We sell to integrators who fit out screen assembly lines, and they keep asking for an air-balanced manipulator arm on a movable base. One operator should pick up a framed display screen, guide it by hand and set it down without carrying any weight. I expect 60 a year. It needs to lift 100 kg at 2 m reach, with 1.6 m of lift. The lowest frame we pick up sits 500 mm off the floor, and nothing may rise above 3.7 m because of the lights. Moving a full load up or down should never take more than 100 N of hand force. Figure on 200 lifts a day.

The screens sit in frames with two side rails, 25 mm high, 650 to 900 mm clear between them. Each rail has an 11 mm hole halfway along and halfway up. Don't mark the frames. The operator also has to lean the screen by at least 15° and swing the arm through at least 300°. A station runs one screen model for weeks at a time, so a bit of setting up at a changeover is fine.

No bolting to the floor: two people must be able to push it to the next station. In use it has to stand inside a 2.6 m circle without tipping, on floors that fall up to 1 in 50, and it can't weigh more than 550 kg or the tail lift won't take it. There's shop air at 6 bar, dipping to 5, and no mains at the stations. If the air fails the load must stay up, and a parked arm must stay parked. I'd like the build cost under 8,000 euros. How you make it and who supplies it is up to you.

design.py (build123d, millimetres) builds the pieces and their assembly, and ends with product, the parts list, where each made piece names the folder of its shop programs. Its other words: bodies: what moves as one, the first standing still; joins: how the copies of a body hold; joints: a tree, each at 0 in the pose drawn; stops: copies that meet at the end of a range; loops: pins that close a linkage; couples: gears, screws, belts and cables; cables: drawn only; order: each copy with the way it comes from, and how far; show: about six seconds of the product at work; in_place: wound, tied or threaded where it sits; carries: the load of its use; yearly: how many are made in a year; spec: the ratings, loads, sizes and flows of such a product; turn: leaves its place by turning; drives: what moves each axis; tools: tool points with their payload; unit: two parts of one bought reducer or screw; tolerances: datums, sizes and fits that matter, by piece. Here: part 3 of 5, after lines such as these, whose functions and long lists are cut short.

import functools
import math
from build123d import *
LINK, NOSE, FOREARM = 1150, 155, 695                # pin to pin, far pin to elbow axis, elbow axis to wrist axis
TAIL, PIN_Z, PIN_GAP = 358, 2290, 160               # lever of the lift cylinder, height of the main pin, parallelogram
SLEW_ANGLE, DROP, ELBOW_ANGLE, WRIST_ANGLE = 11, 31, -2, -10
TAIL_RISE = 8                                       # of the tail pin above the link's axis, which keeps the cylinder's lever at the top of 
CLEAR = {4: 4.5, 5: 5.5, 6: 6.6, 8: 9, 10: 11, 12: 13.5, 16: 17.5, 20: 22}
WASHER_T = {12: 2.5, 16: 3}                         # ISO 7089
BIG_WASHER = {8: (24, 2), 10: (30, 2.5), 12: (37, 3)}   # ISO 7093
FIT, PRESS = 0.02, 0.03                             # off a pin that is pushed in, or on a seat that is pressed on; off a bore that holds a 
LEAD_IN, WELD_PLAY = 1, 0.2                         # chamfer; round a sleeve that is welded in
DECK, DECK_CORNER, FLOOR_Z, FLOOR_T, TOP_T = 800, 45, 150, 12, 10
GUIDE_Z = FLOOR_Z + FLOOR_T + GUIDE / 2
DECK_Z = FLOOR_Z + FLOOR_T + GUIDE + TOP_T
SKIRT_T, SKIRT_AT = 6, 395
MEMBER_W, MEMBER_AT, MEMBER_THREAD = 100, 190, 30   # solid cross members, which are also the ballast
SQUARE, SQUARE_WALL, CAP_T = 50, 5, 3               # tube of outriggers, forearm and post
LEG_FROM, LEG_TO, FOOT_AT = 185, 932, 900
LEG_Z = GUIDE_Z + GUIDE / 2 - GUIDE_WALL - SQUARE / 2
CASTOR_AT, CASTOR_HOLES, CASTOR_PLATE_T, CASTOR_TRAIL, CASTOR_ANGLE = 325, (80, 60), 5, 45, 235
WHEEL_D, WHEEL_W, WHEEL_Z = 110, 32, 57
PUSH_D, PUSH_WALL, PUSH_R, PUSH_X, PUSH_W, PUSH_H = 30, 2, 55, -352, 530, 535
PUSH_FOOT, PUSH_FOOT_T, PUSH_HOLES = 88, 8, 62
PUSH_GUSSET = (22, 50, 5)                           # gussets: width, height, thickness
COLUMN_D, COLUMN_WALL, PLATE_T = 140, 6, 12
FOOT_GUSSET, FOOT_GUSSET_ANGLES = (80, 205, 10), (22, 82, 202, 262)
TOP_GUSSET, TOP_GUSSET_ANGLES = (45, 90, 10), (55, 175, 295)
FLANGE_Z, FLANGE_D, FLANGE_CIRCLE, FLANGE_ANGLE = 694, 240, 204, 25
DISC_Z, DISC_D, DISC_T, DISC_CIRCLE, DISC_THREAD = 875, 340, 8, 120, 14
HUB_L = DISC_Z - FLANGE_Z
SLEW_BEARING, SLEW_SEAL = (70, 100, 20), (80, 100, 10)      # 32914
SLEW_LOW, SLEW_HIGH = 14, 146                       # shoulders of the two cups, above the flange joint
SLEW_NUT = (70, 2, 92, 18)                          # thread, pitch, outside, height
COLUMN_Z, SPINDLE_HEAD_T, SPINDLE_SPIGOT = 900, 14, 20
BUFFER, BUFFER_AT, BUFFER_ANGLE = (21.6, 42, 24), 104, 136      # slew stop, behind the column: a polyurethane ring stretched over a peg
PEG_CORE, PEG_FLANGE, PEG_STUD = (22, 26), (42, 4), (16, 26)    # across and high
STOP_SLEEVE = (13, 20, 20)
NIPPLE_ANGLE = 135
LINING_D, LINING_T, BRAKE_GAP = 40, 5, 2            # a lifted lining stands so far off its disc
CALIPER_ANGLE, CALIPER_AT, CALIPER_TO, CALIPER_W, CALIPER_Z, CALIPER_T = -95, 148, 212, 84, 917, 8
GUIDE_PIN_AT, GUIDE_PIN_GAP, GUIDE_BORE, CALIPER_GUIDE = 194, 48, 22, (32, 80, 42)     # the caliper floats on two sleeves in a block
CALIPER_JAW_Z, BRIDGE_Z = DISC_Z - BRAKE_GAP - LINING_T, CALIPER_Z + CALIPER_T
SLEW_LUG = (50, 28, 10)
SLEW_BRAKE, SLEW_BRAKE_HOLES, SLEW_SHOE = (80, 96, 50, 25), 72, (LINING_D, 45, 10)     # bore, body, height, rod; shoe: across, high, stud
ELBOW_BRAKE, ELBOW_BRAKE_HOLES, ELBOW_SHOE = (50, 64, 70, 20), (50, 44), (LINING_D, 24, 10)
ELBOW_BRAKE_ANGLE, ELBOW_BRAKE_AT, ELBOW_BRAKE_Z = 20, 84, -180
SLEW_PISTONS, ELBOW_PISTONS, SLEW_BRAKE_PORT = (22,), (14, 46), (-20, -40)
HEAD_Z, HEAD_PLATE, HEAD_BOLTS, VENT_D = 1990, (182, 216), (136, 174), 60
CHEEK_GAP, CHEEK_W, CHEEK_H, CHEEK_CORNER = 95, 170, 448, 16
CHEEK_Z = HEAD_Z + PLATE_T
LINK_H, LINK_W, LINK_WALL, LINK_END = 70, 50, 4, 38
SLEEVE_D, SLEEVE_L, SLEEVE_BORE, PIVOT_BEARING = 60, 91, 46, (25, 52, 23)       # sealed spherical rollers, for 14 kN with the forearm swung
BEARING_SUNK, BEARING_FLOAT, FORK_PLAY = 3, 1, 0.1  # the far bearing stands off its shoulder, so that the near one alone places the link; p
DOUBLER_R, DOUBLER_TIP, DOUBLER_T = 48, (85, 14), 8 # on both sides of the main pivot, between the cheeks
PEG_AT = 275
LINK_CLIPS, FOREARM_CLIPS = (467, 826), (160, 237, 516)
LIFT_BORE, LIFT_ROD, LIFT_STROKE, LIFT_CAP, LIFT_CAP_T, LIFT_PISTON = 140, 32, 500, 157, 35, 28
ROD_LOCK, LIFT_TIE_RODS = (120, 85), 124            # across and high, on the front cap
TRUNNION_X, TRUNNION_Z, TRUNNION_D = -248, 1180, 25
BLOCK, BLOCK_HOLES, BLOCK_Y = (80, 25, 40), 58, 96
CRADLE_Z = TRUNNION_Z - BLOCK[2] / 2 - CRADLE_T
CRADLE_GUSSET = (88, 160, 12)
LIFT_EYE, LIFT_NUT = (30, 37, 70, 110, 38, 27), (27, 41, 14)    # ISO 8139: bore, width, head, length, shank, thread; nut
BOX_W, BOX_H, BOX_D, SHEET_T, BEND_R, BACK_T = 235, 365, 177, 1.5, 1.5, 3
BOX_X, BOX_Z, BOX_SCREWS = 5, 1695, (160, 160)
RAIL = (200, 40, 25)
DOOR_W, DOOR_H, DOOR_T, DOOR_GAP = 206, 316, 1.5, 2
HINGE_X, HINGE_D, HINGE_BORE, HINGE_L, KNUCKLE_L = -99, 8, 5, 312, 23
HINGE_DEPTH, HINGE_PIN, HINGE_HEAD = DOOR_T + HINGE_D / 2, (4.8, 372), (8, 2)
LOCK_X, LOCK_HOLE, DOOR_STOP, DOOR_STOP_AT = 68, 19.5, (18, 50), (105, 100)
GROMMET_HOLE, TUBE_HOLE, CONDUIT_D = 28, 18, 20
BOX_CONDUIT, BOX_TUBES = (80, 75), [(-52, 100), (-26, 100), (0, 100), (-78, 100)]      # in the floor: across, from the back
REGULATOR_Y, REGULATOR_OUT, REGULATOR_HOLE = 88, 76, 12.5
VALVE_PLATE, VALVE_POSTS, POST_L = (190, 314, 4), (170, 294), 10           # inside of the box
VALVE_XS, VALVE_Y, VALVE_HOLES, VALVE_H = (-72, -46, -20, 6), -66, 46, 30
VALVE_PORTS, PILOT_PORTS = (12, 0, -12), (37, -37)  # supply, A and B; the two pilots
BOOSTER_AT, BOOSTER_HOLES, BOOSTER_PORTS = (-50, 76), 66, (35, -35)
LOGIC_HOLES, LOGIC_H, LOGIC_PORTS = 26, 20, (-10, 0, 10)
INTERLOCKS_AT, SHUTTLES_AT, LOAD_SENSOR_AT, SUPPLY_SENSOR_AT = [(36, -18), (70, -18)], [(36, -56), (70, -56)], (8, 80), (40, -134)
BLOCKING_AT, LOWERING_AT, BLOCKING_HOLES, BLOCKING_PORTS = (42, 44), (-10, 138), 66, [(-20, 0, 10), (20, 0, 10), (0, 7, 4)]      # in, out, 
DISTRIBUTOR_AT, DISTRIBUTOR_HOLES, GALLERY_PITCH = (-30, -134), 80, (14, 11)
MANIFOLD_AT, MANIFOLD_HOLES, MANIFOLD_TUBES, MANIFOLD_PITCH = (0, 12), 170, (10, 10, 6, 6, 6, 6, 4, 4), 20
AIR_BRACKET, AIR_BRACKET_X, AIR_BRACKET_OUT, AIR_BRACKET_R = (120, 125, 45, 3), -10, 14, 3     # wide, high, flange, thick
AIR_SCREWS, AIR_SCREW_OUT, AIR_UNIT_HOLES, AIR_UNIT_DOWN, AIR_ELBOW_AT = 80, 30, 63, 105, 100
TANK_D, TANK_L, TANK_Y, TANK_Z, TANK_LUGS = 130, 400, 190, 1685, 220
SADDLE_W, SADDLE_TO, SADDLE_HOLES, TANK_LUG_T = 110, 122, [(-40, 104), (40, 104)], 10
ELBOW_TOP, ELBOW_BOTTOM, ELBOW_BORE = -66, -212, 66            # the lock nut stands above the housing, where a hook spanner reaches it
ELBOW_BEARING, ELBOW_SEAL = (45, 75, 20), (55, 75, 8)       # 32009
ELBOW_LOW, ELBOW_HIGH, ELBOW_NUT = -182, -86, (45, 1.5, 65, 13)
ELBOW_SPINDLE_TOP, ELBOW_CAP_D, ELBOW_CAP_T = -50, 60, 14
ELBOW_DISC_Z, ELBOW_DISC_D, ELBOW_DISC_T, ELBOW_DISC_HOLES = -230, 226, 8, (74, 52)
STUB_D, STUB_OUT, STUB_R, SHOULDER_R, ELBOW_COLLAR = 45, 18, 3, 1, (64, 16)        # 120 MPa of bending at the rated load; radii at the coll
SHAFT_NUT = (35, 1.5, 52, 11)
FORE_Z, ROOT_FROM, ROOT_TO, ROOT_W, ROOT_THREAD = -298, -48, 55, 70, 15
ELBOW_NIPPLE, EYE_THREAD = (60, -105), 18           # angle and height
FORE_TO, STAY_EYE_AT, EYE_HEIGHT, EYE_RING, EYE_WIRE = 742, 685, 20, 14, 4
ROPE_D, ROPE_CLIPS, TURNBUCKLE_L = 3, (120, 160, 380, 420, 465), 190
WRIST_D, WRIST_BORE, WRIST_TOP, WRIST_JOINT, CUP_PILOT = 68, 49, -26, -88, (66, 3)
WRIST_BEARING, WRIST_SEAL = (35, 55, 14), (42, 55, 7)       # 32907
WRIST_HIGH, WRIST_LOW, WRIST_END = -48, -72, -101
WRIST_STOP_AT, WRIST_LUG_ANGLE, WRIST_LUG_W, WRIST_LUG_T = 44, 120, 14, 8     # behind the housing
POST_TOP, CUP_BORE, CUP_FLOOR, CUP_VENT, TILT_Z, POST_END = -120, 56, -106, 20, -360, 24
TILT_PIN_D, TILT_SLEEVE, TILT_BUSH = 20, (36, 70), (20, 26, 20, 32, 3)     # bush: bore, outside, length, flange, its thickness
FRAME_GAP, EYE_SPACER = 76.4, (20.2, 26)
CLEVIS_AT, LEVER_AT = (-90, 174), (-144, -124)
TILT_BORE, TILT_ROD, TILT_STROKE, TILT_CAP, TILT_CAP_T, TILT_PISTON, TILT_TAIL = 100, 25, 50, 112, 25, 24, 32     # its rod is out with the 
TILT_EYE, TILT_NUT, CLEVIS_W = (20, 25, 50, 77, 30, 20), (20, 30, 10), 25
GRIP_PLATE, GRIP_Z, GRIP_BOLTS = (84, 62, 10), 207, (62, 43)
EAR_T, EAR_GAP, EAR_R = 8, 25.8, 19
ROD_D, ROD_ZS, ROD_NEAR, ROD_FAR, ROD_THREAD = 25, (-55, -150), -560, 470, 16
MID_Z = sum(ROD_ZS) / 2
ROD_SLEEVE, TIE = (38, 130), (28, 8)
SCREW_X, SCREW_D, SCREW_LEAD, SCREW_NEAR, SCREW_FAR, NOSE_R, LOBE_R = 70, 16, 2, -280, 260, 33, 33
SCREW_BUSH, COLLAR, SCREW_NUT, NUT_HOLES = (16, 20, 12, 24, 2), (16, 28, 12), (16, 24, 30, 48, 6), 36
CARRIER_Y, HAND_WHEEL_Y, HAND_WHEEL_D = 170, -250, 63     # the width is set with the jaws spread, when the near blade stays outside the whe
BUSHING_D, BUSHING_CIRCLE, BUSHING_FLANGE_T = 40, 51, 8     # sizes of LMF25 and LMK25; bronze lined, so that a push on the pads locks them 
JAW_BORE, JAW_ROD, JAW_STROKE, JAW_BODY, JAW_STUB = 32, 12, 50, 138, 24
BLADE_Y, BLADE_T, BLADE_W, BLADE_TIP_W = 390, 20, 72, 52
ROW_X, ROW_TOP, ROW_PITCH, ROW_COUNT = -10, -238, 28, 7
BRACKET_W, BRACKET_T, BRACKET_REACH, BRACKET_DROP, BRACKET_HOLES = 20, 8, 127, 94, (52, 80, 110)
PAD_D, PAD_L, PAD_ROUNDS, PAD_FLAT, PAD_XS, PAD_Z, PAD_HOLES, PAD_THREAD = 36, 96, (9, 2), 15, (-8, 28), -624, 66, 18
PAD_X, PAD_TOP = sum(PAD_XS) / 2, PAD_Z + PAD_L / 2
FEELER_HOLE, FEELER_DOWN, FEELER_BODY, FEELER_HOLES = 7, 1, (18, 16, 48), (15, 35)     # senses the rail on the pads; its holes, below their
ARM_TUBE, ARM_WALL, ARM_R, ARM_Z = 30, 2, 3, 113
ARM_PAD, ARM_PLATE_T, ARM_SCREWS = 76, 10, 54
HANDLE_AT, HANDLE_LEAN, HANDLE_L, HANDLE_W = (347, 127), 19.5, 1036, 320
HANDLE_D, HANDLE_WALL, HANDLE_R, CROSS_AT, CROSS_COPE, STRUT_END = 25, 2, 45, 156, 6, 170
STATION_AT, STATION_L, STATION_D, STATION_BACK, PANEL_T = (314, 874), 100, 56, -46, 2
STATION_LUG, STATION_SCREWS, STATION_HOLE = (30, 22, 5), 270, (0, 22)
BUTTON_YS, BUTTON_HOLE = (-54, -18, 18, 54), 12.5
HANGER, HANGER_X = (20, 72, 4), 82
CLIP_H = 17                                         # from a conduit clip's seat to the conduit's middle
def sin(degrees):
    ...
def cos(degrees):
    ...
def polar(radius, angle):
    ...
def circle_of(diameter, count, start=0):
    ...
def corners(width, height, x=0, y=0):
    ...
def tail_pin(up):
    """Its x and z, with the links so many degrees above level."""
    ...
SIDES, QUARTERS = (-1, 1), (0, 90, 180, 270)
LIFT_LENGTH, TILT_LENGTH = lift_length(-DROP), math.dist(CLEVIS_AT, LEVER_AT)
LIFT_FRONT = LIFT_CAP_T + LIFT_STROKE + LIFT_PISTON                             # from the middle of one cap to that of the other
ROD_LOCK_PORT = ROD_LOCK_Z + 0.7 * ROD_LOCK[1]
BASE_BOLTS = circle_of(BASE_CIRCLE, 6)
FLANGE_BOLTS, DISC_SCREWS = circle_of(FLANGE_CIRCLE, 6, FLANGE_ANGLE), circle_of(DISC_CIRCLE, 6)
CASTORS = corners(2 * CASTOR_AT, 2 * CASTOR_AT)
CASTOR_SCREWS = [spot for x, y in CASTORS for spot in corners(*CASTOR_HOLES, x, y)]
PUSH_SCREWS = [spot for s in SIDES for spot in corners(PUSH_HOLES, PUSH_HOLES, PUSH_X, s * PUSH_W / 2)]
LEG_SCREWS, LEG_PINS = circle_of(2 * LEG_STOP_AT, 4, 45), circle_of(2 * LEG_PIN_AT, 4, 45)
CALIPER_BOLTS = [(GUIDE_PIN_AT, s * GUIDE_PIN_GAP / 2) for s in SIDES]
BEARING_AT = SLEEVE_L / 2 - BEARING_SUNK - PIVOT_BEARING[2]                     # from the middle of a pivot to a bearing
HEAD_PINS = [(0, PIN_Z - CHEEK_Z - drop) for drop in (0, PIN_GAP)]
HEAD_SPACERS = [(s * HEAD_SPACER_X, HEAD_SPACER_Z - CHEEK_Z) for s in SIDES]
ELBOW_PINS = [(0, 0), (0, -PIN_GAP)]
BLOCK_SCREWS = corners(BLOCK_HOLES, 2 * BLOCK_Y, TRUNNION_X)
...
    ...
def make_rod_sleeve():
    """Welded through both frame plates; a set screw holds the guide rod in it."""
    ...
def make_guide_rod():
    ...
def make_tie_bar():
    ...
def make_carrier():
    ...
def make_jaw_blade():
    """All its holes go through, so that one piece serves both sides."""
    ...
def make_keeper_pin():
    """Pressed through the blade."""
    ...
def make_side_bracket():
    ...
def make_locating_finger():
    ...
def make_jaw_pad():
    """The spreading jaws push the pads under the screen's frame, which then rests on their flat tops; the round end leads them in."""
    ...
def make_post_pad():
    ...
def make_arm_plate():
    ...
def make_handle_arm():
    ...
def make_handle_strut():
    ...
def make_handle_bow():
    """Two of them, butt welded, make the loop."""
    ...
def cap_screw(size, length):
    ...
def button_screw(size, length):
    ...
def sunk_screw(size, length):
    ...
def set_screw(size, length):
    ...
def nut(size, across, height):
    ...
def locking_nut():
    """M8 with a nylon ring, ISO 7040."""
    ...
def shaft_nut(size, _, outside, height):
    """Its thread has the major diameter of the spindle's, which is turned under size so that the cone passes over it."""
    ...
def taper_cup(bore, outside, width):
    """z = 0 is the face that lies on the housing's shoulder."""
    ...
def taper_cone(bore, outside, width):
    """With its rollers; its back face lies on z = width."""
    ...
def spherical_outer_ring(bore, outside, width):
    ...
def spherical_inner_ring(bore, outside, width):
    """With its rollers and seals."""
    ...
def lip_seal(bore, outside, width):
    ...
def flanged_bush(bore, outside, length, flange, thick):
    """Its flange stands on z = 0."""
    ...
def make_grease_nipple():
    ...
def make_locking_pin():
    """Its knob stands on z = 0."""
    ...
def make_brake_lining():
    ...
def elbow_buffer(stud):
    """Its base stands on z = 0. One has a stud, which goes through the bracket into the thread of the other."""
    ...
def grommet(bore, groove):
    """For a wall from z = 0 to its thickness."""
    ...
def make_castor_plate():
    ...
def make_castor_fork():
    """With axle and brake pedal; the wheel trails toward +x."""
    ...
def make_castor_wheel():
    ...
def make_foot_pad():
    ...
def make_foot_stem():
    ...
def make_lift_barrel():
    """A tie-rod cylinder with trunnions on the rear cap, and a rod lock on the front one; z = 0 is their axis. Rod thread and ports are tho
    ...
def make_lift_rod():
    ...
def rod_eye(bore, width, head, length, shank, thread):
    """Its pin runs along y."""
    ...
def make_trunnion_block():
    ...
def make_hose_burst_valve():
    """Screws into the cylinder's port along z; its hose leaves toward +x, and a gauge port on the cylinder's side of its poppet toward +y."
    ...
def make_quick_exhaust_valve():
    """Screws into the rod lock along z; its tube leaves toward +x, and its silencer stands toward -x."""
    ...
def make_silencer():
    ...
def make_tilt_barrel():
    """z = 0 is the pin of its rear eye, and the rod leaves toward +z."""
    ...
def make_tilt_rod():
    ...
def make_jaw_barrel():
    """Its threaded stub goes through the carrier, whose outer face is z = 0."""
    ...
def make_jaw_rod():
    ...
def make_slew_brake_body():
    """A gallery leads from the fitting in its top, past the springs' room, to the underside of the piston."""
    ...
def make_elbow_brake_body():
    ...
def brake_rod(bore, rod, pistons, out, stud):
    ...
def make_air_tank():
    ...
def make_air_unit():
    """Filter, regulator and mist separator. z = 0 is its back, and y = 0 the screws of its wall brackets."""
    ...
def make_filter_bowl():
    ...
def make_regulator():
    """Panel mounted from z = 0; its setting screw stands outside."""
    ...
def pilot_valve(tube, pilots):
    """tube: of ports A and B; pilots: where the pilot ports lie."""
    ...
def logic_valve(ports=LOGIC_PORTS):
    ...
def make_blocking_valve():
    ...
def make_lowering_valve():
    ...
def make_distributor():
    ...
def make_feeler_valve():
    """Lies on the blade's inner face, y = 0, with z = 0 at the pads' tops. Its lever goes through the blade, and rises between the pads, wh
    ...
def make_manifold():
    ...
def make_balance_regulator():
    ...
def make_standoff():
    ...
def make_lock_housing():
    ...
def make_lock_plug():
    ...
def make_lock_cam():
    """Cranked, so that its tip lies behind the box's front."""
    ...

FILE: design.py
def make_conduit_clip():
    """The conduit runs along x; z = 0 is the seat."""
    with BuildPart() as piece:
        Box(24, 16, 8, align=UP)
        with Locations((0, 0, CLIP_H)):
            Cylinder(CONDUIT_D / 2 + 2.5, 24, rotation=(0, 90, 0))
            Cylinder(CONDUIT_D / 2 + 0.2, 24, rotation=(0, 90, 0), mode=Mode.SUBTRACT)
            Box(24, 13, CONDUIT_D, align=UP, mode=Mode.SUBTRACT)
        with Locations((0, 0, CLIP_H)):
            CounterBoreHole(CLEAR[4] / 2, 4.5, CLIP_H - 3)
    return piece.part


# ---------------------------------------------------------------- bought: stay
def make_eye_bolt():
    with BuildPart() as piece:
        revolve(half_section([(0, -30), (8, -30, 0.6), (8, 0), (20, 0), (20, 3), (12, 7), (0, 7)]), Axis.Z)
        with Locations((0, 0, EYE_HEIGHT)):
            Torus(EYE_RING, EYE_WIRE, rotation=(90, 0, 0))
    return piece.part


def make_stay_rope():
    """Runs along x from the upper eye; each end is a loop, with its tail laid back. The thimbles in the loops are not drawn"""
    first, last, tail = EYE_RING - EYE_WIRE - ROPE_D / 2, STAY_L - TURNBUCKLE_L + 1.5, ROPE_D + 0.1
    near = [(ROPE_CLIPS[1] + 14, tail), (first + 55, tail), (first + 20, 8), (first, 8), (first, -8), (first + 20, -8), (first + 55, 0)]
    far = [(last - 34, 0), (last - 17, -8), (last, -8), (last, 8), (last - 17, 8), (last - 34, tail), (ROPE_CLIPS[2] - 14, tail)]
    with BuildPart() as piece:
        with BuildLine() as path:
            FilletPolyline(*near, *far, radius=7.5)
        with BuildSketch(Plane(near[0], z_dir=(-1, 0, 0))):
            Circle(ROPE_D / 2)
        sweep(path=path.wire())
    return piece.part


def make_turnbuckle():
    """Hook at x = 0, eye toward -x."""
    eye = 23 - TURNBUCKLE_L
    with BuildPart() as piece:
        Torus(9, 2.5, major_angle=270, align=None, rotation=(0, 0, 135))
        with Locations((eye, 0)):
            Torus(9, 2.5, rotation=(90, 0, 0))
        with Locations((eye / 2, 0)):
            Cylinder(2.3, -eye - 17, rotation=(0, 90, 0))
        with Locations((eye / 2 - 12, 0)):
            Box(100, 8, 13)
            Box(76, 8, 7, mode=Mode.SUBTRACT)
    return piece.part


def make_rope_clip():
    with BuildPart() as piece:
        with Locations((0, ROPE_D / 2, 0)):
            Box(9, 14, 9)
            with Locations((0, -4.5, 0), (0, 4.5, 0)):
                Cylinder(2, 14, align=UP)
        with Locations((0, -ROPE_D / 2, 0)):
            Box(9, 12, ROPE_D, align=(Align.CENTER, Align.MIN, Align.CENTER), mode=Mode.SUBTRACT)
    return piece.part


# ---------------------------------------------------------------- bought: guides and width screw
def linear_bushing(length, square):
    """Its flange stands on z = 0."""
    with BuildPart() as piece:
        with BuildSketch():
            Circle(31)
            if square:
                Rectangle(50, 50, mode=Mode.INTERSECT)
        extrude(amount=BUSHING_FLANGE_T)
        Cylinder((BUSHING_D - FIT) / 2, length - BUSHING_FLANGE_T, align=DOWN)
        chamfer(piece.edges().sort_by(Axis.Z)[0], LEAD_IN)
        Hole(ROD_D / 2 + 0.02)
        with Locations(*on_top(circle_of(BUSHING_CIRCLE, 4, 45), BUSHING_FLANGE_T)):
            CounterBoreHole(CLEAR[5] / 2, 4.6, 5, BUSHING_FLANGE_T)
    return piece.part


def make_width_screw():
    """Along y of the clamp, as z."""
    with BuildPart() as piece:
        revolve(half_section([(0, SCREW_NEAR), (12, SCREW_NEAR, 1), (12, HAND_WHEEL_Y), (SCREW_D, HAND_WHEEL_Y, 1), (SCREW_D, SCREW_FAR, 2), (0, SCREW_FAR)]), Axis.Z)
    return piece.part


def make_width_nut():
    with BuildPart() as piece:
        add(flanged_bush(*SCREW_NUT))
        Box(30, 60, 80, mode=Mode.INTERSECT)
        holes([(0, s * NUT_HOLES / 2) for s in SIDES], CLEAR[5])
    return piece.part


def make_collar():
    bore, outside, width = COLLAR
    with BuildPart() as piece:
        add(ring(bore + 0.04, outside, width, 0.5))
        with Locations(radial(0, outside / 2, width / 2)):
            Hole(6 / 2, outside / 2)
    return piece.part


def make_hand_wheel():
    with BuildPart() as piece:
        Cylinder(12, 28, align=UP)
        with Locations((0, 0, 24)):
            Torus(HAND_WHEEL_D / 2 - 5, 5)
            with PolarLocations(18, 3, 60):
                Box(18, 9, 5)
        Hole(6.02)
        with Locations(radial(0, 12, 8)):
            Hole(6 / 2, 12)
    return piece.part


# ---------------------------------------------------------------- where things stand
TILT_PORTS, JAW_PORTS, BRAKE_PORTS, TANK_PORTS = (TILT_TAIL + 12, TILT_TAIL + 112), (13, JAW_BODY - 13), (8, 60), (-18, 18)
BUTTON_PORTS, FEELER_PORTS = (-18, -28), (-4.6, 4.6)
FLIP, SIDE, WORLD = Rot(180, 0, 0), Rot(90, 0, 0), Location()       # SIDE stands a plate up, with its z toward -y


def out(s):
    """Turns z toward one side."""
    return Rot(-90 * s, 0, 0)


def cheek(s, gap, thickness):
    """One of two upright plates, which stand a gap apart."""
    return Pos(0, s * (gap + thickness) / 2 + thickness / 2, 0) * SIDE


def fin(angle, radius, z, thickness, up=1):
    """A gusset on a round tube."""
    return Rot(0, 0, angle) * Pos(radius, up * thickness / 2, z) * Rot(up * 90, 0, 0)


LEGS = [Rot(0, 0, 45 + a) for a in QUARTERS]
FORKS = [Pos(x, y, FLOOR_Z) * Rot(0, 0, CASTOR_ANGLE) for x, y in CASTORS]
HUB = Pos(0, 0, FLANGE_Z)
COLUMN = Rot(0, 0, SLEW_ANGLE)
CALIPER = COLUMN * Rot(0, 0, CALIPER_ANGLE)
SLEW_SHOE_Z = DISC_Z + DISC_T + BRAKE_GAP + LINING_T
SLEW_BRAKE_PLACE = CALIPER * Pos(CALIPER_AT, 0, BRIDGE_Z + PLATE_T)
SLEW_ROD_OUT = BRIDGE_Z + PLATE_T - SLEW_SHOE_Z - SLEW_SHOE[1]
BACK = COLUMN * Pos(BOX_X, -COLUMN_D / 2 - RAIL[2] - BACK_T, BOX_Z) * SIDE        # inside of the box's back, z toward the door
FRONT, VALVES = BACK * Pos(0, 0, BOX_D), BACK * Pos(0, 0, POST_L + VALVE_PLATE[2])
HINGE, LOCK = FRONT * Pos(HINGE_X, 0, -HINGE_DEPTH) * Rot(-90, 0, 0), FRONT * Pos(LOCK_X, 0, 0)
AIR = BACK * Pos(AIR_BRACKET_X, -BOX_H / 2, AIR_BRACKET_OUT) * SIDE
AIR_UNIT = BACK * Pos(AIR_BRACKET_X, -BOX_H / 2 - AIR_UNIT_DOWN, AIR_BRACKET_OUT + AIR_BRACKET[3])
REGULATORS = [BACK * Pos(BOX_W / 2 - SHEET_T, s * REGULATOR_Y, REGULATOR_OUT) * Rot(0, 90, 0) for s in SIDES]
TANK = COLUMN * Pos(0, TANK_Y, TANK_Z)
UPPER, LOWER = (COLUMN * Pos(0, 0, PIN_Z - drop) * Rot(0, DROP, 0) for drop in (0, PIN_GAP))
TAIL_PIN = UPPER * Pos(-TAIL, 0, TAIL_RISE)
SLEW_PEG, TAIL_PEG = Pos(*polar(BUFFER_AT, BUFFER_ANGLE), DISC_Z + DISC_T), UPPER * Pos(-PEG_AT, -LINK_W / 2, 0) * SIDE
LIFT = COLUMN * Pos(TRUNNION_X, 0, TRUNNION_Z) * Rot(0, math.degrees(math.asin((tail_pin(-DROP)[0] - TRUNNION_X) / LIFT_LENGTH)), 0)
LIFT_TIP = LIFT * Pos(0, 0, LIFT_LENGTH)
TOP_PORT, REAR_PORT, LOCK_PORT = (LIFT * Pos(-across / 2, 0, z) * Rot(0, -90, 0) * Rot(0, 0, 180) for across, z in ((LIFT_CAP, LIFT_FRONT), (LIFT_CAP, 0), (ROD_LOCK[0], ROD_LOCK_PORT)))
BRACKET = COLUMN * Pos(LINK * cos(DROP), 0, PIN_Z - LINK * sin(DROP))
PIVOTS = [COLUMN * Pos(0, 0, CHEEK_Z + z) for _, z in HEAD_PINS] + [BRACKET * Pos(0, 0, z) for _, z in ELBOW_PINS]
ELBOW = BRACKET * Pos(NOSE, 0, 0)
ELBOW_BRAKE_FRAME = ELBOW * Rot(0, 0, ELBOW_BRAKE_ANGLE)
ELBOW_BRAKE_PLACE = ELBOW_BRAKE_FRAME * Pos(ELBOW_BRAKE_AT, -(PLATE_T + ELBOW_BRAKE[1]) / 2, ELBOW_BRAKE_Z)
ELBOW_BUFFERS = [ELBOW_BRAKE_FRAME * Pos(ELBOW_BUFFER_SPOT[0], s * PLATE_T / 2, ELBOW_BUFFER_SPOT[1]) * out(s) for s in SIDES]
ELBOW_ROD_OUT = ELBOW_BRAKE_Z - ELBOW_DISC_Z - ELBOW_DISC_T - BRAKE_GAP - LINING_T - ELBOW_SHOE[1]
SPINDLE = ELBOW * Rot(0, 0, ELBOW_ANGLE)
FORE = SPINDLE * Pos(0, 0, FORE_Z)
STAY = FORE * Pos(0, 0, SQUARE + STAY_RISE + EYE_HEIGHT) * Rot(0, math.degrees(math.atan2(STAY_RISE, STAY_EYE_AT)), 0)
TIP = FORE * Pos(FOREARM, 0, 0)
WRIST = TIP * Rot(0, 0, WRIST_ANGLE)
CLAMP = WRIST * Pos(0, 0, TILT_Z)
CLEVIS, LEVER = (CLAMP * Pos(x, 0, z) for x, z in (CLEVIS_AT, LEVER_AT))
TILT = CLEVIS * Rot(0, math.degrees(math.atan2(LEVER_AT[0] - CLEVIS_AT[0], LEVER_AT[1] - CLEVIS_AT[1])), 0)
TILT_TIP = TILT * Pos(0, 0, TILT_LENGTH)
FACE = Rot(0, 90, 0) * Rot(0, 0, 90)                                # stands a plate up, with its z toward +x
SCREW = CLAMP * Pos(SCREW_X, 0, MID_Z)
JAW_CYLINDERS = [CLAMP * Pos(0, s * (CARRIER_Y + PLATE_T), MID_Z) * out(s) for s in SIDES]
COLLARS = [SCREW * Pos(0, s * (FRAME_GAP / 2 - SCREW_BUSH[4] - 0.1), 0) * out(-s) for s in SIDES]
HAND_WHEEL = SCREW * Pos(0, HAND_WHEEL_Y, 0) * out(-1)
FEELERS = [CLAMP * Pos(PAD_X, s * BLADE_Y, PAD_TOP) * Rot(0, 0, 90 - 90 * s) for s in SIDES]
HANDLE = CLAMP * Pos(HANDLE_AT[0], 0, HANDLE_AT[1]) * Rot(0, 90 - HANDLE_LEAN, 0)
STATIONS = [HANDLE * Pos(x, 0, STATION_BACK) for x in STATION_AT]
STATION_GROMMETS = [station * Pos(s * STATION_L / 2, *STATION_HOLE) * Rot(0, -90 * s, 0) for station in STATIONS for s in SIDES]
HANGER_CLIP = CLAMP * Pos(HANGER_X, -ARM_TUBE / 2 + ARM_R, ARM_Z - ARM_TUBE / 2 + HANGER[0] / 2 - HANGER[1]) * SIDE
CLIPS = [*[LOWER * Pos(x, 0, -LINK_H / 2) * FLIP for x in LINK_CLIPS], *[FORE * Pos(x, 0, 0) * FLIP for x in FOREARM_CLIPS], HANGER_CLIP]


def on_side(s, spot, y):
    """A place on the clamp, so far to one side, with z outward."""
    return CLAMP * Pos(spot[0], s * y, spot[1]) * out(s)


def both_ends(frames, half):
    return [frame * out(s) * Pos(0, 0, half) for frame in frames for s in SIDES]


def big_washer(size):
    return ring(CLEAR[size] - 0.5, *BIG_WASHER[size])


if __name__ == "__main__":
    m5_nut, m8_nut, m12_nut, panel_nut = nut(5, 8, 4.7), locking_nut(), nut(12, 18, 10.8), nut(12, 18, 6)
    m12_washer, tube_cap, hub_flange, head_plate = ring(13, 24, WASHER_T[12]), make_tube_cap(), make_hub_flange(), make_head_plate()
    brake_lining, tilt_pin, grease_nipple, eye_bolt = make_brake_lining(), make_tilt_pin(), make_grease_nipple(), make_eye_bolt()
    slew_bearings = [HUB * Pos(0, 0, SLEW_HIGH), HUB * Pos(0, 0, SLEW_LOW) * FLIP]
    elbow_bearings = [ELBOW * Pos(0, 0, ELBOW_LOW) * FLIP, ELBOW * Pos(0, 0, ELBOW_HIGH)]
    wrist_bearings = [TIP * Pos(0, 0, WRIST_HIGH), TIP * Pos(0, 0, WRIST_LOW) * FLIP]
    pivot_bearings = both_ends(PIVOTS, BEARING_AT)
    pivot_ends, tail_ends = both_ends(PIVOTS, CHEEK_GAP / 2 + PLATE_T), both_ends([TAIL_PIN], LINK_W / 2)
    tilt_ends = both_ends([CLAMP, LEVER], FRAME_GAP / 2 + PLATE_T) + both_ends([CLEVIS], EAR_GAP / 2 + EAR_T)
    buttons = [station * Pos(0, y, STATION_D) for station in STATIONS for y in BUTTON_YS]
    blade_face, bracket_face = BLADE_Y + BLADE_T, BLADE_Y + BLADE_T + BRACKET_T
    finger = (BRACKET_HOLES[1], ROW_TOP + 4)

    def placed(piece, places):
        return [place * piece for place in places]

    def spread(piece, frame, spots, z=0, turn=WORLD):
        return [frame * Pos(x, y, z) * turn * piece for x, y in spots]

    assembly = Compound(children=[
        Pos(0, 0, FLOOR_Z) * make_deck_floor(),  # Deck floor-1
        Pos(0, 0, DECK_Z - TOP_T) * make_deck_top(),  # Deck top-1
        *placed(make_deck_skirt(), [Rot(0, 0, a) * Pos(SKIRT_AT, 0, GUIDE_Z) for a in QUARTERS]),  # Deck skirt
        *placed(make_cross_member(), [Rot(0, 0, a) * Pos(MEMBER_AT, 0, GUIDE_Z) for a in QUARTERS]),  # Cross member
        *placed(make_outrigger_guide(), [leg * Pos(0, 0, GUIDE_Z) for leg in LEGS]),  # Outrigger guide
        *placed(make_outrigger(), [leg * Pos(0, 0, LEG_Z) for leg in LEGS]),  # Outrigger
        *placed(tube_cap, [leg * Pos(LEG_TO, 0, LEG_Z) * FACE for leg in LEGS] + [FORE * Pos(FORE_TO, 0, SQUARE / 2) * FACE]),  # Tube cap
        *placed(nut(20, 30, 18), [leg * Pos(FOOT_AT, 0, LEG_Z - SQUARE / 2) * FLIP for leg in LEGS]),  # Weld nut
        *placed(make_foot_stem(), [leg * Pos(FOOT_AT, 0, 0) for leg in LEGS]),  # Foot stem
        *placed(make_foot_pad(), [leg * Pos(FOOT_AT, 0, 0) for leg in LEGS]),  # Foot pad
        *spread(button_screw(8, 20), WORLD, LEG_SCREWS, DECK_Z),  # Outrigger stop screw
        *spread(make_locking_pin(), WORLD, LEG_PINS, DECK_Z),  # Outrigger locking pin
        *spread(make_castor_plate(), WORLD, CASTORS, FLOOR_Z),  # Castor plate
        *placed(make_castor_fork(), FORKS),  # Castor fork

        *placed(make_castor_wheel(), [fork * Pos(CASTOR_TRAIL, 0, WHEEL_Z - FLOOR_Z) * SIDE for fork in FORKS]),  # Castor wheel
        *spread(cap_screw(8, 16), WORLD, CASTOR_SCREWS, FLOOR_Z - CASTOR_PLATE_T, FLIP),  # Castor screw
        Pos(PUSH_X, 0, DECK_Z + PUSH_FOOT_T + PUSH_H) * Rot(0, 90, 0) * make_push_handle(),  # Push handle-1
        *placed(make_push_handle_foot(), [Pos(PUSH_X, s * PUSH_W / 2, DECK_Z) for s in SIDES]),  # Push handle foot
        *placed(make_push_handle_gusset(), [Pos(PUSH_X, s * PUSH_W / 2, 0) * fin(a, PUSH_D / 2, DECK_Z + PUSH_FOOT_T, PUSH_GUSSET[2]) for s in SIDES for a in QUARTERS]),  # Push handle gusset
        *spread(cap_screw(8, 16), WORLD, PUSH_SCREWS, DECK_Z + PUSH_FOOT_T),  # Push handle screw

        Pos(0, 0, DECK_Z) * make_pedestal_foot(),  # Pedestal foot-1
        Pos(0, 0, DECK_Z + PLATE_T) * make_pedestal_tube(),  # Pedestal tube-1
        *placed(make_foot_gusset(), [fin(a, COLUMN_D / 2, DECK_Z + PLATE_T, FOOT_GUSSET[2]) for a in FOOT_GUSSET_ANGLES]),  # Foot gusset
        *placed(make_top_gusset(), [fin(a, COLUMN_D / 2, FLANGE_Z - PLATE_T, TOP_GUSSET[2], -1) for a in TOP_GUSSET_ANGLES]),  # Top gusset
        *placed(hub_flange, [HUB * Pos(0, 0, -PLATE_T), HUB]),  # Hub flange
        *spread(ring(17, 30, WASHER_T[16]), WORLD, BASE_BOLTS, DECK_Z + PLATE_T),  # Pedestal washer
        *spread(cap_screw(16, 50), WORLD, BASE_BOLTS, DECK_Z + PLATE_T + WASHER_T[16]),  # Pedestal bolt
        HUB * make_slewing_hub(),  # Slewing hub-1
        *spread(m12_washer, HUB, FLANGE_BOLTS, PLATE_T),  # Hub washer
        *spread(cap_screw(12, 40), HUB, FLANGE_BOLTS, PLATE_T + WASHER_T[12]),  # Hub bolt
        *spread(m12_nut, HUB, FLANGE_BOLTS, -PLATE_T, FLIP),  # Hub nut
        *placed(grease_nipple, [HUB * radial(NIPPLE_ANGLE, COLUMN_D / 2, HUB_L / 2), ELBOW * radial(ELBOW_NIPPLE[0], CHEEK_GAP / 2, ELBOW_NIPPLE[1])]),  # Grease nipple
        *placed(taper_cup(*SLEW_BEARING), slew_bearings),  # Slew bearing cup
        *placed(taper_cone(*SLEW_BEARING), slew_bearings),  # Slew bearing cone
        Pos(0, 0, DISC_Z - SLEW_SEAL[2]) * lip_seal(*SLEW_SEAL),  # Slew seal-1
        Pos(0, 0, DISC_Z) * make_slew_disc(),  # Slew brake disc-1
        *spread(sunk_screw(6, 20), WORLD, DISC_SCREWS, DISC_Z + DISC_T),  # Disc screw
        SLEW_PEG * FLIP * make_slew_stop_peg(),  # Slew stop peg-1
        SLEW_PEG * Pos(0, 0, PEG_FLANGE[1]) * ring(*BUFFER, SHOULDER_R),  # Slew buffer-1
        SLEW_PEG * Pos(0, 0, -DISC_T) * FLIP * nut(16, 24, 14.8),  # Peg nut-1

        COLUMN * HUB * make_slewing_spindle(),  # Slewing spindle-1
        HUB * Pos(0, 0, SLEW_LOW - SLEW_BEARING[2]) * FLIP * shaft_nut(*SLEW_NUT),  # Slew lock nut-1
        COLUMN * Pos(0, 0, COLUMN_Z) * make_column_tube(),  # Column tube-1
        *placed(head_plate, [COLUMN * Pos(0, 0, z) for z in (HEAD_Z - PLATE_T, HEAD_Z)]),  # Head plate
        *placed(make_head_cheek(), [COLUMN * Pos(0, 0, CHEEK_Z) * cheek(s, CHEEK_GAP, PLATE_T) for s in SIDES]),  # Head cheek
        *spread(cap_screw(12, 40), COLUMN, corners(*HEAD_BOLTS), CHEEK_Z),  # Head bolt
        *spread(m12_nut, COLUMN, corners(*HEAD_BOLTS), HEAD_Z - PLATE_T, FLIP),  # Head nut
        *placed(make_head_spacer(), [COLUMN * Pos(x, 0, CHEEK_Z + z) * SIDE for x, z in HEAD_SPACERS]),  # Head spacer
        *placed(cap_screw(8, 25), both_ends([COLUMN * Pos(x, 0, CHEEK_Z + z) for x, z in HEAD_SPACERS], CHEEK_GAP / 2 + PLATE_T)),  # Head spacer screw
        CALIPER * Pos(0, 0, CALIPER_Z) * make_caliper_plate(),  # Caliper plate-1
        CALIPER * fin(0, COLUMN_D / 2, CALIPER_Z - SLEW_LUG[1], SLEW_LUG[2]) * make_slew_stop_lug(),  # Slew stop lug-1
        CALIPER * Pos(GUIDE_PIN_AT, 0, CALIPER_Z - CALIPER_GUIDE[2]) * make_caliper_guide(),  # Caliper guide-1
        CALIPER * Pos(0, 0, BRIDGE_Z) * make_caliper_bridge(),  # Caliper bridge-1
        *spread(make_caliper_sleeve(), CALIPER, CALIPER_BOLTS, CALIPER_JAW_Z),  # Caliper sleeve
        CALIPER * Pos(0, 0, CALIPER_JAW_Z - PLATE_T) * make_caliper_jaw(),  # Caliper jaw-1
        *spread(cap_screw(10, 80), CALIPER, CALIPER_BOLTS, CALIPER_JAW_Z - PLATE_T, FLIP),  # Caliper bolt
        *placed(brake_lining, [CALIPER * Pos(CALIPER_AT, 0, z) for z in (CALIPER_JAW_Z, SLEW_SHOE_Z - LINING_T)]),  # Slew brake lining
        CALIPER * Pos(CALIPER_AT, 0, SLEW_SHOE_Z) * make_slew_brake_shoe(),  # Slew brake shoe-1
        SLEW_BRAKE_PLACE * make_slew_brake_body(),  # Slew brake cylinder-1
        SLEW_BRAKE_PLACE * brake_rod(SLEW_BRAKE[0], SLEW_BRAKE[3], SLEW_PISTONS, SLEW_ROD_OUT, SLEW_SHOE[2]),  # Slew brake piston-1
        *spread(cap_screw(6, 50), SLEW_BRAKE_PLACE, corners(SLEW_BRAKE_HOLES, SLEW_BRAKE_HOLES), SLEW_BRAKE[2] - 10),  # Slew brake screw

        COLUMN * Pos(0, 0, CRADLE_Z) * make_cylinder_cradle(),  # Cylinder cradle-1
        COLUMN * fin(180, COLUMN_D / 2, CRADLE_Z, CRADLE_GUSSET[2], -1) * make_cradle_gusset(),  # Cradle gusset-1
        *placed(make_trunnion_block(), [COLUMN * Pos(TRUNNION_X, s * BLOCK_Y, TRUNNION_Z) for s in SIDES]),  # Trunnion block
        *spread(cap_screw(10, 40), COLUMN, BLOCK_SCREWS, TRUNNION_Z),  # Trunnion block screw
        LIFT * make_lift_barrel(),  # Lift cylinder barrel-1
        LIFT_TIP * make_lift_rod(),  # Lift cylinder rod-1
        LIFT_TIP * rod_eye(*LIFT_EYE),  # Lift rod eye-1
        LIFT_TIP * Pos(0, 0, -LIFT_EYE[3]) * FLIP * nut(*LIFT_NUT),  # Lift rod nut-1
        TOP_PORT * make_hose_burst_valve(),  # Hose burst valve-1
        REAR_PORT * make_silencer(),  # Silencer-1
        LOCK_PORT * make_quick_exhaust_valve(),  # Quick exhaust valve-1

        *placed(make_tank_saddle(), [COLUMN * Pos(0, 0, TANK_Z + s * TANK_LUGS / 2 - PLATE_T) for s in SIDES]),  # Tank saddle
        TANK * make_air_tank(),  # Air tank-1
        *[screw for s in SIDES for screw in spread(cap_screw(8, 20), COLUMN, SADDLE_HOLES, TANK_Z + s * TANK_LUGS / 2 + TANK_LUG_T)],  # Tank screw
        *placed(make_box_rail(), [BACK * Pos(0, s * BOX_SCREWS[1] / 2, -BACK_T - RAIL[2]) for s in SIDES]),  # Box rail
        BACK * Pos(0, 0, -BACK_T) * make_box_back(),  # Box back-1
        FRONT * FLIP * make_box_body(),  # Box body-1
        *spread(cap_screw(8, 16), BACK, corners(*BOX_SCREWS)),  # Box screw
        *placed(make_door_stop(), [FRONT * Pos(DOOR_STOP_AT[0], s * DOOR_STOP_AT[1], -2 * SHEET_T) for s in SIDES]),  # Door stop
        *placed(make_hinge_knuckle(), [HINGE * Pos(0, 0, s * (HINGE_L / 2 + 0.3 + KNUCKLE_L / 2) - KNUCKLE_L / 2) for s in SIDES]),  # Hinge knuckle
        HINGE * Pos(0, 0, BOX_H / 2) * make_hinge_pin(),  # Hinge pin-1
        HINGE * Pos(0, 0, -BOX_H / 2) * FLIP * ring(HINGE_PIN[0], 11, 1.3),  # Hinge pin washer-1
        FRONT * Pos(0, 0, -DOOR_T) * make_box_door(),  # Box door-1
        HINGE * Pos(0, 0, -HINGE_L / 2) * make_hinge_tube(),  # Hinge tube-1
        LOCK * make_lock_housing(),  # Lock housing-1
        LOCK * Pos(0, 0, -DOOR_T) * FLIP * nut(19, 22, 4),  # Lock nut-1
        LOCK * make_lock_plug(),  # Lock plug-1
        LOCK * make_lock_cam(),  # Lock cam-1
        LOCK * Pos(0, 0, -19) * FLIP * button_screw(5, 10),  # Lock cam screw-1
        *spread(make_standoff(), BACK, corners(*VALVE_POSTS)),  # Standoff
        *spread(m5_nut, BACK, corners(*VALVE_POSTS), -BACK_T, FLIP),  # Standoff nut
        BACK * Pos(0, 0, POST_L) * make_valve_plate(),  # Valve plate-1
        *spread(button_screw(5, 10), VALVES, corners(*VALVE_POSTS)),  # Valve plate screw
        VALVES * Pos(VALVE_XS[0], VALVE_Y) * pilot_valve((6, 6), PILOT_PORTS),  # Selector valve-1
        VALVES * Pos(VALVE_XS[1], VALVE_Y) * pilot_valve((6, 4), PILOT_PORTS[1:]),  # Brake valve-1
        VALVES * Pos(VALVE_XS[2], VALVE_Y) * pilot_valve((4, 4), PILOT_PORTS),  # Jaw valve-1
        VALVES * Pos(VALVE_XS[3], VALVE_Y) * pilot_valve((6, 6), PILOT_PORTS[1:]),  # Tilt valve-1
        *spread(cap_screw(4, 35), VALVES, VALVE_SCREWS, VALVE_H),  # Pilot valve screw
        *spread(logic_valve(), VALVES, INTERLOCKS_AT),  # Interlock valve
        *spread(logic_valve(), VALVES, SHUTTLES_AT),  # Shuttle valve
        VALVES * Pos(*LOAD_SENSOR_AT) * logic_valve(),  # Load sensing valve-1
        VALVES * Pos(*SUPPLY_SENSOR_AT) * logic_valve(LOGIC_PORTS[::2]),  # Supply sensing valve-1
        VALVES * Pos(*BLOCKING_AT) * make_blocking_valve(),  # Blocking valve-1
        VALVES * Pos(*LOWERING_AT) * make_lowering_valve(),  # Lowering valve-1
        VALVES * Pos(*MANIFOLD_AT) * make_manifold(),  # Manifold-1
        VALVES * Pos(*DISTRIBUTOR_AT) * make_distributor(),  # Distributor-1
        *spread(cap_screw(4, 25), VALVES, LOGIC_SCREWS + MANIFOLD_SCREWS + BLOCKING_SCREWS, LOGIC_H),  # Logic valve screw
        VALVES * Pos(*BOOSTER_AT) * make_balance_regulator(),  # Balance regulator-1
        *spread(cap_screw(4, 8), VALVES, BOOSTER_SCREWS, 3),  # Balance regulator screw
        *placed(make_regulator(), REGULATORS),  # Precision regulator
        *placed(panel_nut, [place * Pos(0, 0, SHEET_T) for place in REGULATORS]),  # Regulator nut
        *placed(grommet(CONDUIT_D + 1, GROMMET_HOLE), [BACK * Pos(BOX_CONDUIT[0], -BOX_H / 2, BOX_CONDUIT[1]) * Rot(-90, 0, 0)] + STATION_GROMMETS[:3]),  # Conduit grommet
        STATION_GROMMETS[3] * grommet(0, GROMMET_HOLE),  # Blind grommet-1
        *placed(grommet(11, TUBE_HOLE), [BACK * Pos(x, -BOX_H / 2, z) * Rot(-90, 0, 0) for x, z in BOX_TUBES]),  # Tube grommet
        AIR * make_air_unit_bracket(),  # Air unit bracket-1
        *placed(button_screw(5, 10), [BACK * Pos(x, SHEET_T - BOX_H / 2, z) * Rot(-90, 0, 0) for x, z in AIR_HOLES]),  # Air bracket screw
        *placed(m5_nut, [BACK * Pos(x, -AIR_BRACKET[3] - BOX_H / 2, z) * SIDE for x, z in AIR_HOLES]),  # Air bracket nut
        AIR_UNIT * make_air_unit(),  # Air service unit-1
        *spread(make_filter_bowl(), AIR_UNIT, [(s * AIR_UNIT_HOLES, -65) for s in SIDES], 30, SIDE),  # Filter bowl
        *spread(button_screw(5, 12), AIR_UNIT, [(s * AIR_UNIT_HOLES / 2, 0) for s in SIDES], 4),  # Air unit screw
        *spread(m5_nut, AIR_UNIT, [(s * AIR_UNIT_HOLES / 2, 0) for s in SIDES], -AIR_BRACKET[3], FLIP),  # Air unit nut

        UPPER * SIDE * make_upper_link(),  # Upper link-1
        *placed(make_link_doubler(), [UPPER * cheek(s, LINK_W, DOUBLER_T) for s in SIDES]),  # Link doubler
        TAIL_PEG * make_stop_sleeve(),  # Stop sleeve-1
        TAIL_PEG * Pos(0, 0, STOP_SLEEVE[2]) * cap_screw(12, 40),  # Sleeve bolt-1
        TAIL_PEG * Pos(0, 0, -LINK_WALL) * FLIP * m12_nut,  # Sleeve nut-1
        LOWER * SIDE * make_lower_link(),  # Lower link-1
        *placed(make_pivot_sleeve(), [pivot * SIDE for pivot in PIVOTS]),  # Pivot sleeve
        *placed(spherical_outer_ring(*PIVOT_BEARING), pivot_bearings),  # Pivot bearing outer ring
        *placed(spherical_inner_ring(*PIVOT_BEARING), pivot_bearings),  # Pivot bearing inner ring
        *placed(make_bearing_spacer(), [pivot * SIDE for pivot in PIVOTS]),  # Bearing spacer
        *placed(make_side_spacer(), both_ends(PIVOTS, SLEEVE_L / 2 - BEARING_SUNK)),  # Side spacer
        *placed(make_pivot_pin(), [pivot * SIDE for pivot in PIVOTS]),  # Pivot pin
        *placed(big_washer(10), pivot_ends),  # Pivot washer
        *placed(button_screw(10, 20), [end * Pos(0, 0, BIG_WASHER[10][1]) for end in pivot_ends]),  # Pivot screw
        TAIL_PIN * SIDE * make_tail_pin(),  # Tail pin-1
        *placed(big_washer(12), tail_ends),  # Tail washer
        *placed(cap_screw(12, 20), [end * Pos(0, 0, BIG_WASHER[12][1]) for end in tail_ends]),  # Tail screw
        *placed(make_conduit_clip(), CLIPS),  # Conduit clip
        *placed(button_screw(4, 8), [clip * Pos(0, 0, 3) for clip in CLIPS]),  # Clip screw

        *placed(make_elbow_cheek(), [BRACKET * cheek(s, CHEEK_GAP, PLATE_T) for s in SIDES]),  # Elbow cheek
        ELBOW * make_elbow_housing(),  # Elbow housing-1
        *placed(taper_cup(*ELBOW_BEARING), elbow_bearings),  # Elbow bearing cup
        *placed(taper_cone(*ELBOW_BEARING), elbow_bearings),  # Elbow bearing cone
        ELBOW * Pos(0, 0, ELBOW_BOTTOM + ELBOW_SEAL[2]) * FLIP * lip_seal(*ELBOW_SEAL),  # Elbow seal-1
        ELBOW_BRAKE_FRAME * Pos(0, PLATE_T / 2, 0) * SIDE * make_elbow_brake_bracket(),  # Elbow brake bracket-1
        ELBOW_BUFFERS[0] * elbow_buffer(True),  # Stud buffer-1
        ELBOW_BUFFERS[1] * elbow_buffer(False),  # Tapped buffer-1
        ELBOW_BRAKE_PLACE * make_elbow_brake_body(),  # Elbow brake cylinder-1
        ELBOW_BRAKE_PLACE * brake_rod(ELBOW_BRAKE[0], ELBOW_BRAKE[3], ELBOW_PISTONS, ELBOW_ROD_OUT, ELBOW_SHOE[2]),  # Elbow brake piston-1
        ELBOW_BRAKE_PLACE * Pos(0, 0, -ELBOW_ROD_OUT - ELBOW_SHOE[1]) * make_elbow_brake_shoe(),  # Elbow brake shoe-1
        ELBOW_BRAKE_PLACE * Pos(0, 0, -ELBOW_ROD_OUT - ELBOW_SHOE[1] - LINING_T) * brake_lining,  # Elbow brake lining-1
        *placed(cap_screw(6, 20), [ELBOW_BRAKE_FRAME * Pos(x, PLATE_T / 2, z) * out(1) for x, z in ELBOW_BRAKE_SCREWS]),  # Elbow brake screw
        SPINDLE * make_elbow_spindle(),  # Elbow spindle-1
        *placed(shaft_nut(*ELBOW_NUT), [SPINDLE * Pos(0, 0, ELBOW_HIGH + ELBOW_BEARING[2]), FORE * FLIP]),  # Elbow lock nut
        SPINDLE * Pos(0, 0, ELBOW_SPINDLE_TOP) * make_elbow_cap(),  # Elbow cap-1
        SPINDLE * Pos(0, 0, ELBOW_DISC_Z) * make_elbow_disc(),  # Elbow brake disc-1
        *spread(sunk_screw(8, 20), SPINDLE, ELBOW_DISC_SCREWS, ELBOW_DISC_Z + ELBOW_DISC_T),  # Elbow disc screw
        FORE * make_forearm_root(),  # Forearm root-1
        TIP * Pos(0, 0, WRIST_LOW - WRIST_BEARING[2]) * FLIP * shaft_nut(*SHAFT_NUT),  # Shaft lock nut-1
        FORE * Pos(0, 0, SQUARE / 2) * make_forearm_tube(),  # Forearm tube-1
        *placed(eye_bolt, [FORE * Pos(0, 0, SQUARE + STAY_RISE), FORE * Pos(STAY_EYE_AT, 0, SQUARE)]),  # Eye bolt
        FORE * Pos(STAY_EYE_AT, 0, SQUARE - SQUARE_WALL) * FLIP * nut(8, 14, 6.5),  # Eye bolt nut-1
        STAY * make_stay_rope(),  # Stay rope-1
        STAY * Pos(STAY_L - EYE_RING - 2.5, 0, 0) * make_turnbuckle(),  # Turnbuckle-1
        *placed(make_rope_clip(), [STAY * Pos(x, 0, 0) * Rot(0, 180 * (x > STAY_L / 2), 0) for x in ROPE_CLIPS]),  # Rope clip

        TIP * Pos(0, 0, -PLATE_T) * make_forearm_flange(),  # Forearm flange-1
        TIP * make_wrist_shaft(),  # Wrist shaft-1
        *spread(cap_screw(8, 35), TIP, WRIST_BOLTS),  # Wrist bolt
        *spread(m8_nut, TIP, WRIST_BOLTS, -2 * PLATE_T, FLIP),  # Wrist nut
        TIP * Pos(*WRIST_STOP_SCREW, -2 * PLATE_T) * FLIP * cap_screw(8, 10),  # Wrist stop screw-1
        WRIST * make_wrist_housing(),  # Wrist housing-1
        *placed(taper_cup(*WRIST_BEARING), wrist_bearings),  # Wrist bearing cup
        *placed(taper_cone(*WRIST_BEARING), wrist_bearings),  # Wrist bearing cone
        WRIST * Pos(0, 0, WRIST_TOP - WRIST_SEAL[2]) * lip_seal(*WRIST_SEAL),  # Wrist seal-1
        WRIST * fin(WRIST_LUG_ANGLE, WRIST_D / 2, WRIST_JOINT + PLATE_T, WRIST_LUG_T) * make_wrist_stop_lug(),  # Wrist stop lug-1
        WRIST * make_post_cup(),  # Post cup-1
        *spread(cap_screw(8, 35), WRIST, CUP_BOLTS, WRIST_JOINT + PLATE_T),  # Cup bolt
        *spread(m8_nut, WRIST, CUP_BOLTS, WRIST_JOINT - PLATE_T, FLIP),  # Cup nut
        CLAMP * SIDE * Rot(0, 0, 90) * make_post(),  # Post-1
        CLAMP * SIDE * Pos(0, 0, -TILT_SLEEVE[1] / 2) * make_tilt_sleeve(),  # Tilt sleeve-1
        *placed(flanged_bush(*TILT_BUSH), both_ends([CLAMP], TILT_SLEEVE[1] / 2)),  # Tilt bush
        *placed(make_grip_plate(), [CLAMP * Pos(s * (SQUARE + GRIP_PLATE[2]) / 2 - GRIP_PLATE[2] / 2, 0, GRIP_Z) * FACE for s in SIDES]),  # Grip plate
        *spread(cap_screw(8, 80), CLAMP * Pos(0, 0, GRIP_Z) * FACE, corners(*GRIP_BOLTS), SQUARE / 2 + GRIP_PLATE[2]),  # Grip bolt
        *spread(m8_nut, CLAMP * Pos(0, 0, GRIP_Z) * FACE, corners(*GRIP_BOLTS), -SQUARE / 2 - GRIP_PLATE[2], FLIP),  # Grip nut
        *placed(make_clevis_ear(), [CLAMP * cheek(s, EAR_GAP, EAR_T) for s in SIDES]),  # Clevis ear
        CLEVIS * SIDE * make_clevis_pin(),  # Clevis pin-1
        TILT * make_tilt_barrel(),  # Tilt cylinder barrel-1
        TILT_TIP * make_tilt_rod(),  # Tilt cylinder rod-1
        TILT_TIP * rod_eye(*TILT_EYE),  # Tilt rod eye-1
        TILT_TIP * Pos(0, 0, -TILT_EYE[3]) * FLIP * nut(*TILT_NUT),  # Tilt rod nut-1

        *placed(make_frame_plate(), [CLAMP * cheek(s, FRAME_GAP, PLATE_T) for s in SIDES]),  # Frame plate
        *placed(make_rod_sleeve(), [CLAMP * Pos(0, -ROD_SLEEVE[1] / 2, z) * out(1) for z in ROD_ZS]),  # Rod sleeve
        *placed(set_screw(6, 6), [CLAMP * radial(0, ROD_D / 2 + 6, z) for z in ROD_ZS]),  # Rod set screw
        *placed(tilt_pin, [CLAMP * SIDE, LEVER * SIDE]),  # Tilt pin
        *placed(make_eye_spacer(), both_ends([LEVER], FRAME_GAP / 2 - EYE_SPACER_L)),  # Eye spacer
        *placed(big_washer(8), tilt_ends),  # Tilt pin washer
        *placed(button_screw(8, 16), [end * Pos(0, 0, BIG_WASHER[8][1]) for end in tilt_ends]),  # Tilt pin screw
        *placed(make_guide_rod(), [CLAMP * Pos(0, ROD_NEAR, z) * out(1) for z in ROD_ZS]),  # Guide rod
        *placed(make_tie_bar(), [CLAMP * Pos(0, y, 0) * SIDE for y in (ROD_NEAR, ROD_FAR + TIE[1])]),  # Tie bar

        *placed(cap_screw(8, 20), [on_side(s, rod, s * y + TIE[1]) for s, y in zip(SIDES, (ROD_NEAR, ROD_FAR)) for rod in RODS]),  # Tie bar screw
        *placed(flanged_bush(SCREW_D + 0.05, *SCREW_BUSH[1:]), [SCREW * Pos(0, s * FRAME_GAP / 2, 0) * out(-s) for s in SIDES]),  # Screw bush
        SCREW * out(1) * make_width_screw(),  # Width screw-1
        *placed(make_collar(), COLLARS),  # Screw collar
        HAND_WHEEL * make_hand_wheel(),  # Hand wheel-1
        *placed(set_screw(6, 6), [collar * radial(0, SCREW_D / 2 + 6, COLLAR[2] / 2) for collar in COLLARS] + [HAND_WHEEL * radial(0, 12, 8)]),  # Collar set screw
        *placed(make_carrier(), [CLAMP * cheek(s, 2 * CARRIER_Y, PLATE_T) for s in SIDES]),  # Carrier
        *placed(linear_bushing(59, True), [on_side(s, rod, CARRIER_Y) * FLIP for s in SIDES for rod in RODS]),  # Carrier bushing
        *placed(cap_screw(5, 12), [on_side(s, spot, CARRIER_Y - 3) * FLIP for s in SIDES for spot in BUSHING_SCREWS]),  # Carrier bushing screw
        *placed(make_width_nut(), [on_side(s, (SCREW_X, MID_Z), CARRIER_Y + PLATE_T) for s in SIDES]),  # Width nut
        *placed(cap_screw(5, 16), [on_side(s, spot, CARRIER_Y + PLATE_T + SCREW_NUT[4]) for s in SIDES for spot in NUT_SCREWS]),  # Width nut screw
        *placed(make_jaw_barrel(), JAW_CYLINDERS),  # Jaw cylinder barrel
        *placed(make_jaw_rod(), JAW_CYLINDERS),  # Jaw cylinder rod
        *placed(nut(JAW_STUB, 32, 10), [place * Pos(0, 0, -PLATE_T) * FLIP for place in JAW_CYLINDERS]),  # Jaw cylinder nut
        *placed(make_jaw_blade(), [CLAMP * cheek(s, 2 * BLADE_Y, BLADE_T) for s in SIDES]),  # Jaw blade
        *placed(cap_screw(6, 30), [on_side(s, (0, MID_Z), blade_face) for s in SIDES]),  # Blade screw
        *placed(linear_bushing(83, False), [on_side(s, rod, blade_face) for s in SIDES for rod in RODS]),  # Blade bushing
        *placed(cap_screw(5, 16), [on_side(s, spot, blade_face + 3) for s in SIDES for spot in BUSHING_SCREWS]),  # Blade bushing screw
        *placed(make_side_bracket(), [CLAMP * cheek(s, 2 * blade_face, BRACKET_T) for s in SIDES]),  # Side bracket
        *placed(cap_screw(6, 20), [on_side(s, spot, bracket_face) for s in SIDES for spot in BRACKET_SCREWS]),  # Side bracket screw
        on_side(1, finger, blade_face) * make_locating_finger(),  # Locating finger-1
        on_side(1, finger, bracket_face) * cap_screw(6, 16),  # Locating finger screw-1
        *placed(make_jaw_pad(), [CLAMP * Pos(x, s * (blade_face + PAD_FLAT), PAD_Z) * Rot(0, 0, -90 * s) for s in SIDES for x in PAD_XS]),  # Jaw pad
        *placed(cap_screw(5, 35), [on_side(s, spot, BLADE_Y) * FLIP for s in SIDES for spot in PAD_SCREWS]),  # Pad screw
        *placed(make_keeper_pin(), [on_side(s, spot, BLADE_Y) for s in SIDES for spot in KEEPERS]),  # Keeper pin
        *placed(make_feeler_valve(), FEELERS),  # Feeler valve
        *placed(cap_screw(4, 25), [on_side(s, spot, BLADE_Y - FEELER_BODY[1] + 4) * FLIP for s in SIDES for spot in FEELER_SCREWS]),  # Feeler screw

        CLAMP * Pos(SQUARE / 2, 0, ARM_Z) * FACE * make_post_pad(),  # Post pad-1
        CLAMP * Pos(SQUARE / 2 + PLATE_T, 0, ARM_Z) * FACE * make_arm_plate(),  # Arm plate-1
        *spread(cap_screw(8, 20), CLAMP * Pos(0, 0, ARM_Z) * FACE, corners(ARM_SCREWS, ARM_SCREWS), ARM_FROM),  # Arm screw
        CLAMP * Pos(ARM_FROM, 0, ARM_Z) * make_handle_arm(),  # Handle arm-1
        HANDLE * Pos(STRUT_END, 0, -STRUT_BACK) * Rot(0, 0, 180) * make_handle_strut(),  # Handle strut-1
        *placed(make_handle_bow(), [HANDLE, HANDLE * Pos(HANDLE_L, 0, 0) * Rot(0, 0, 180)]),  # Handle bow
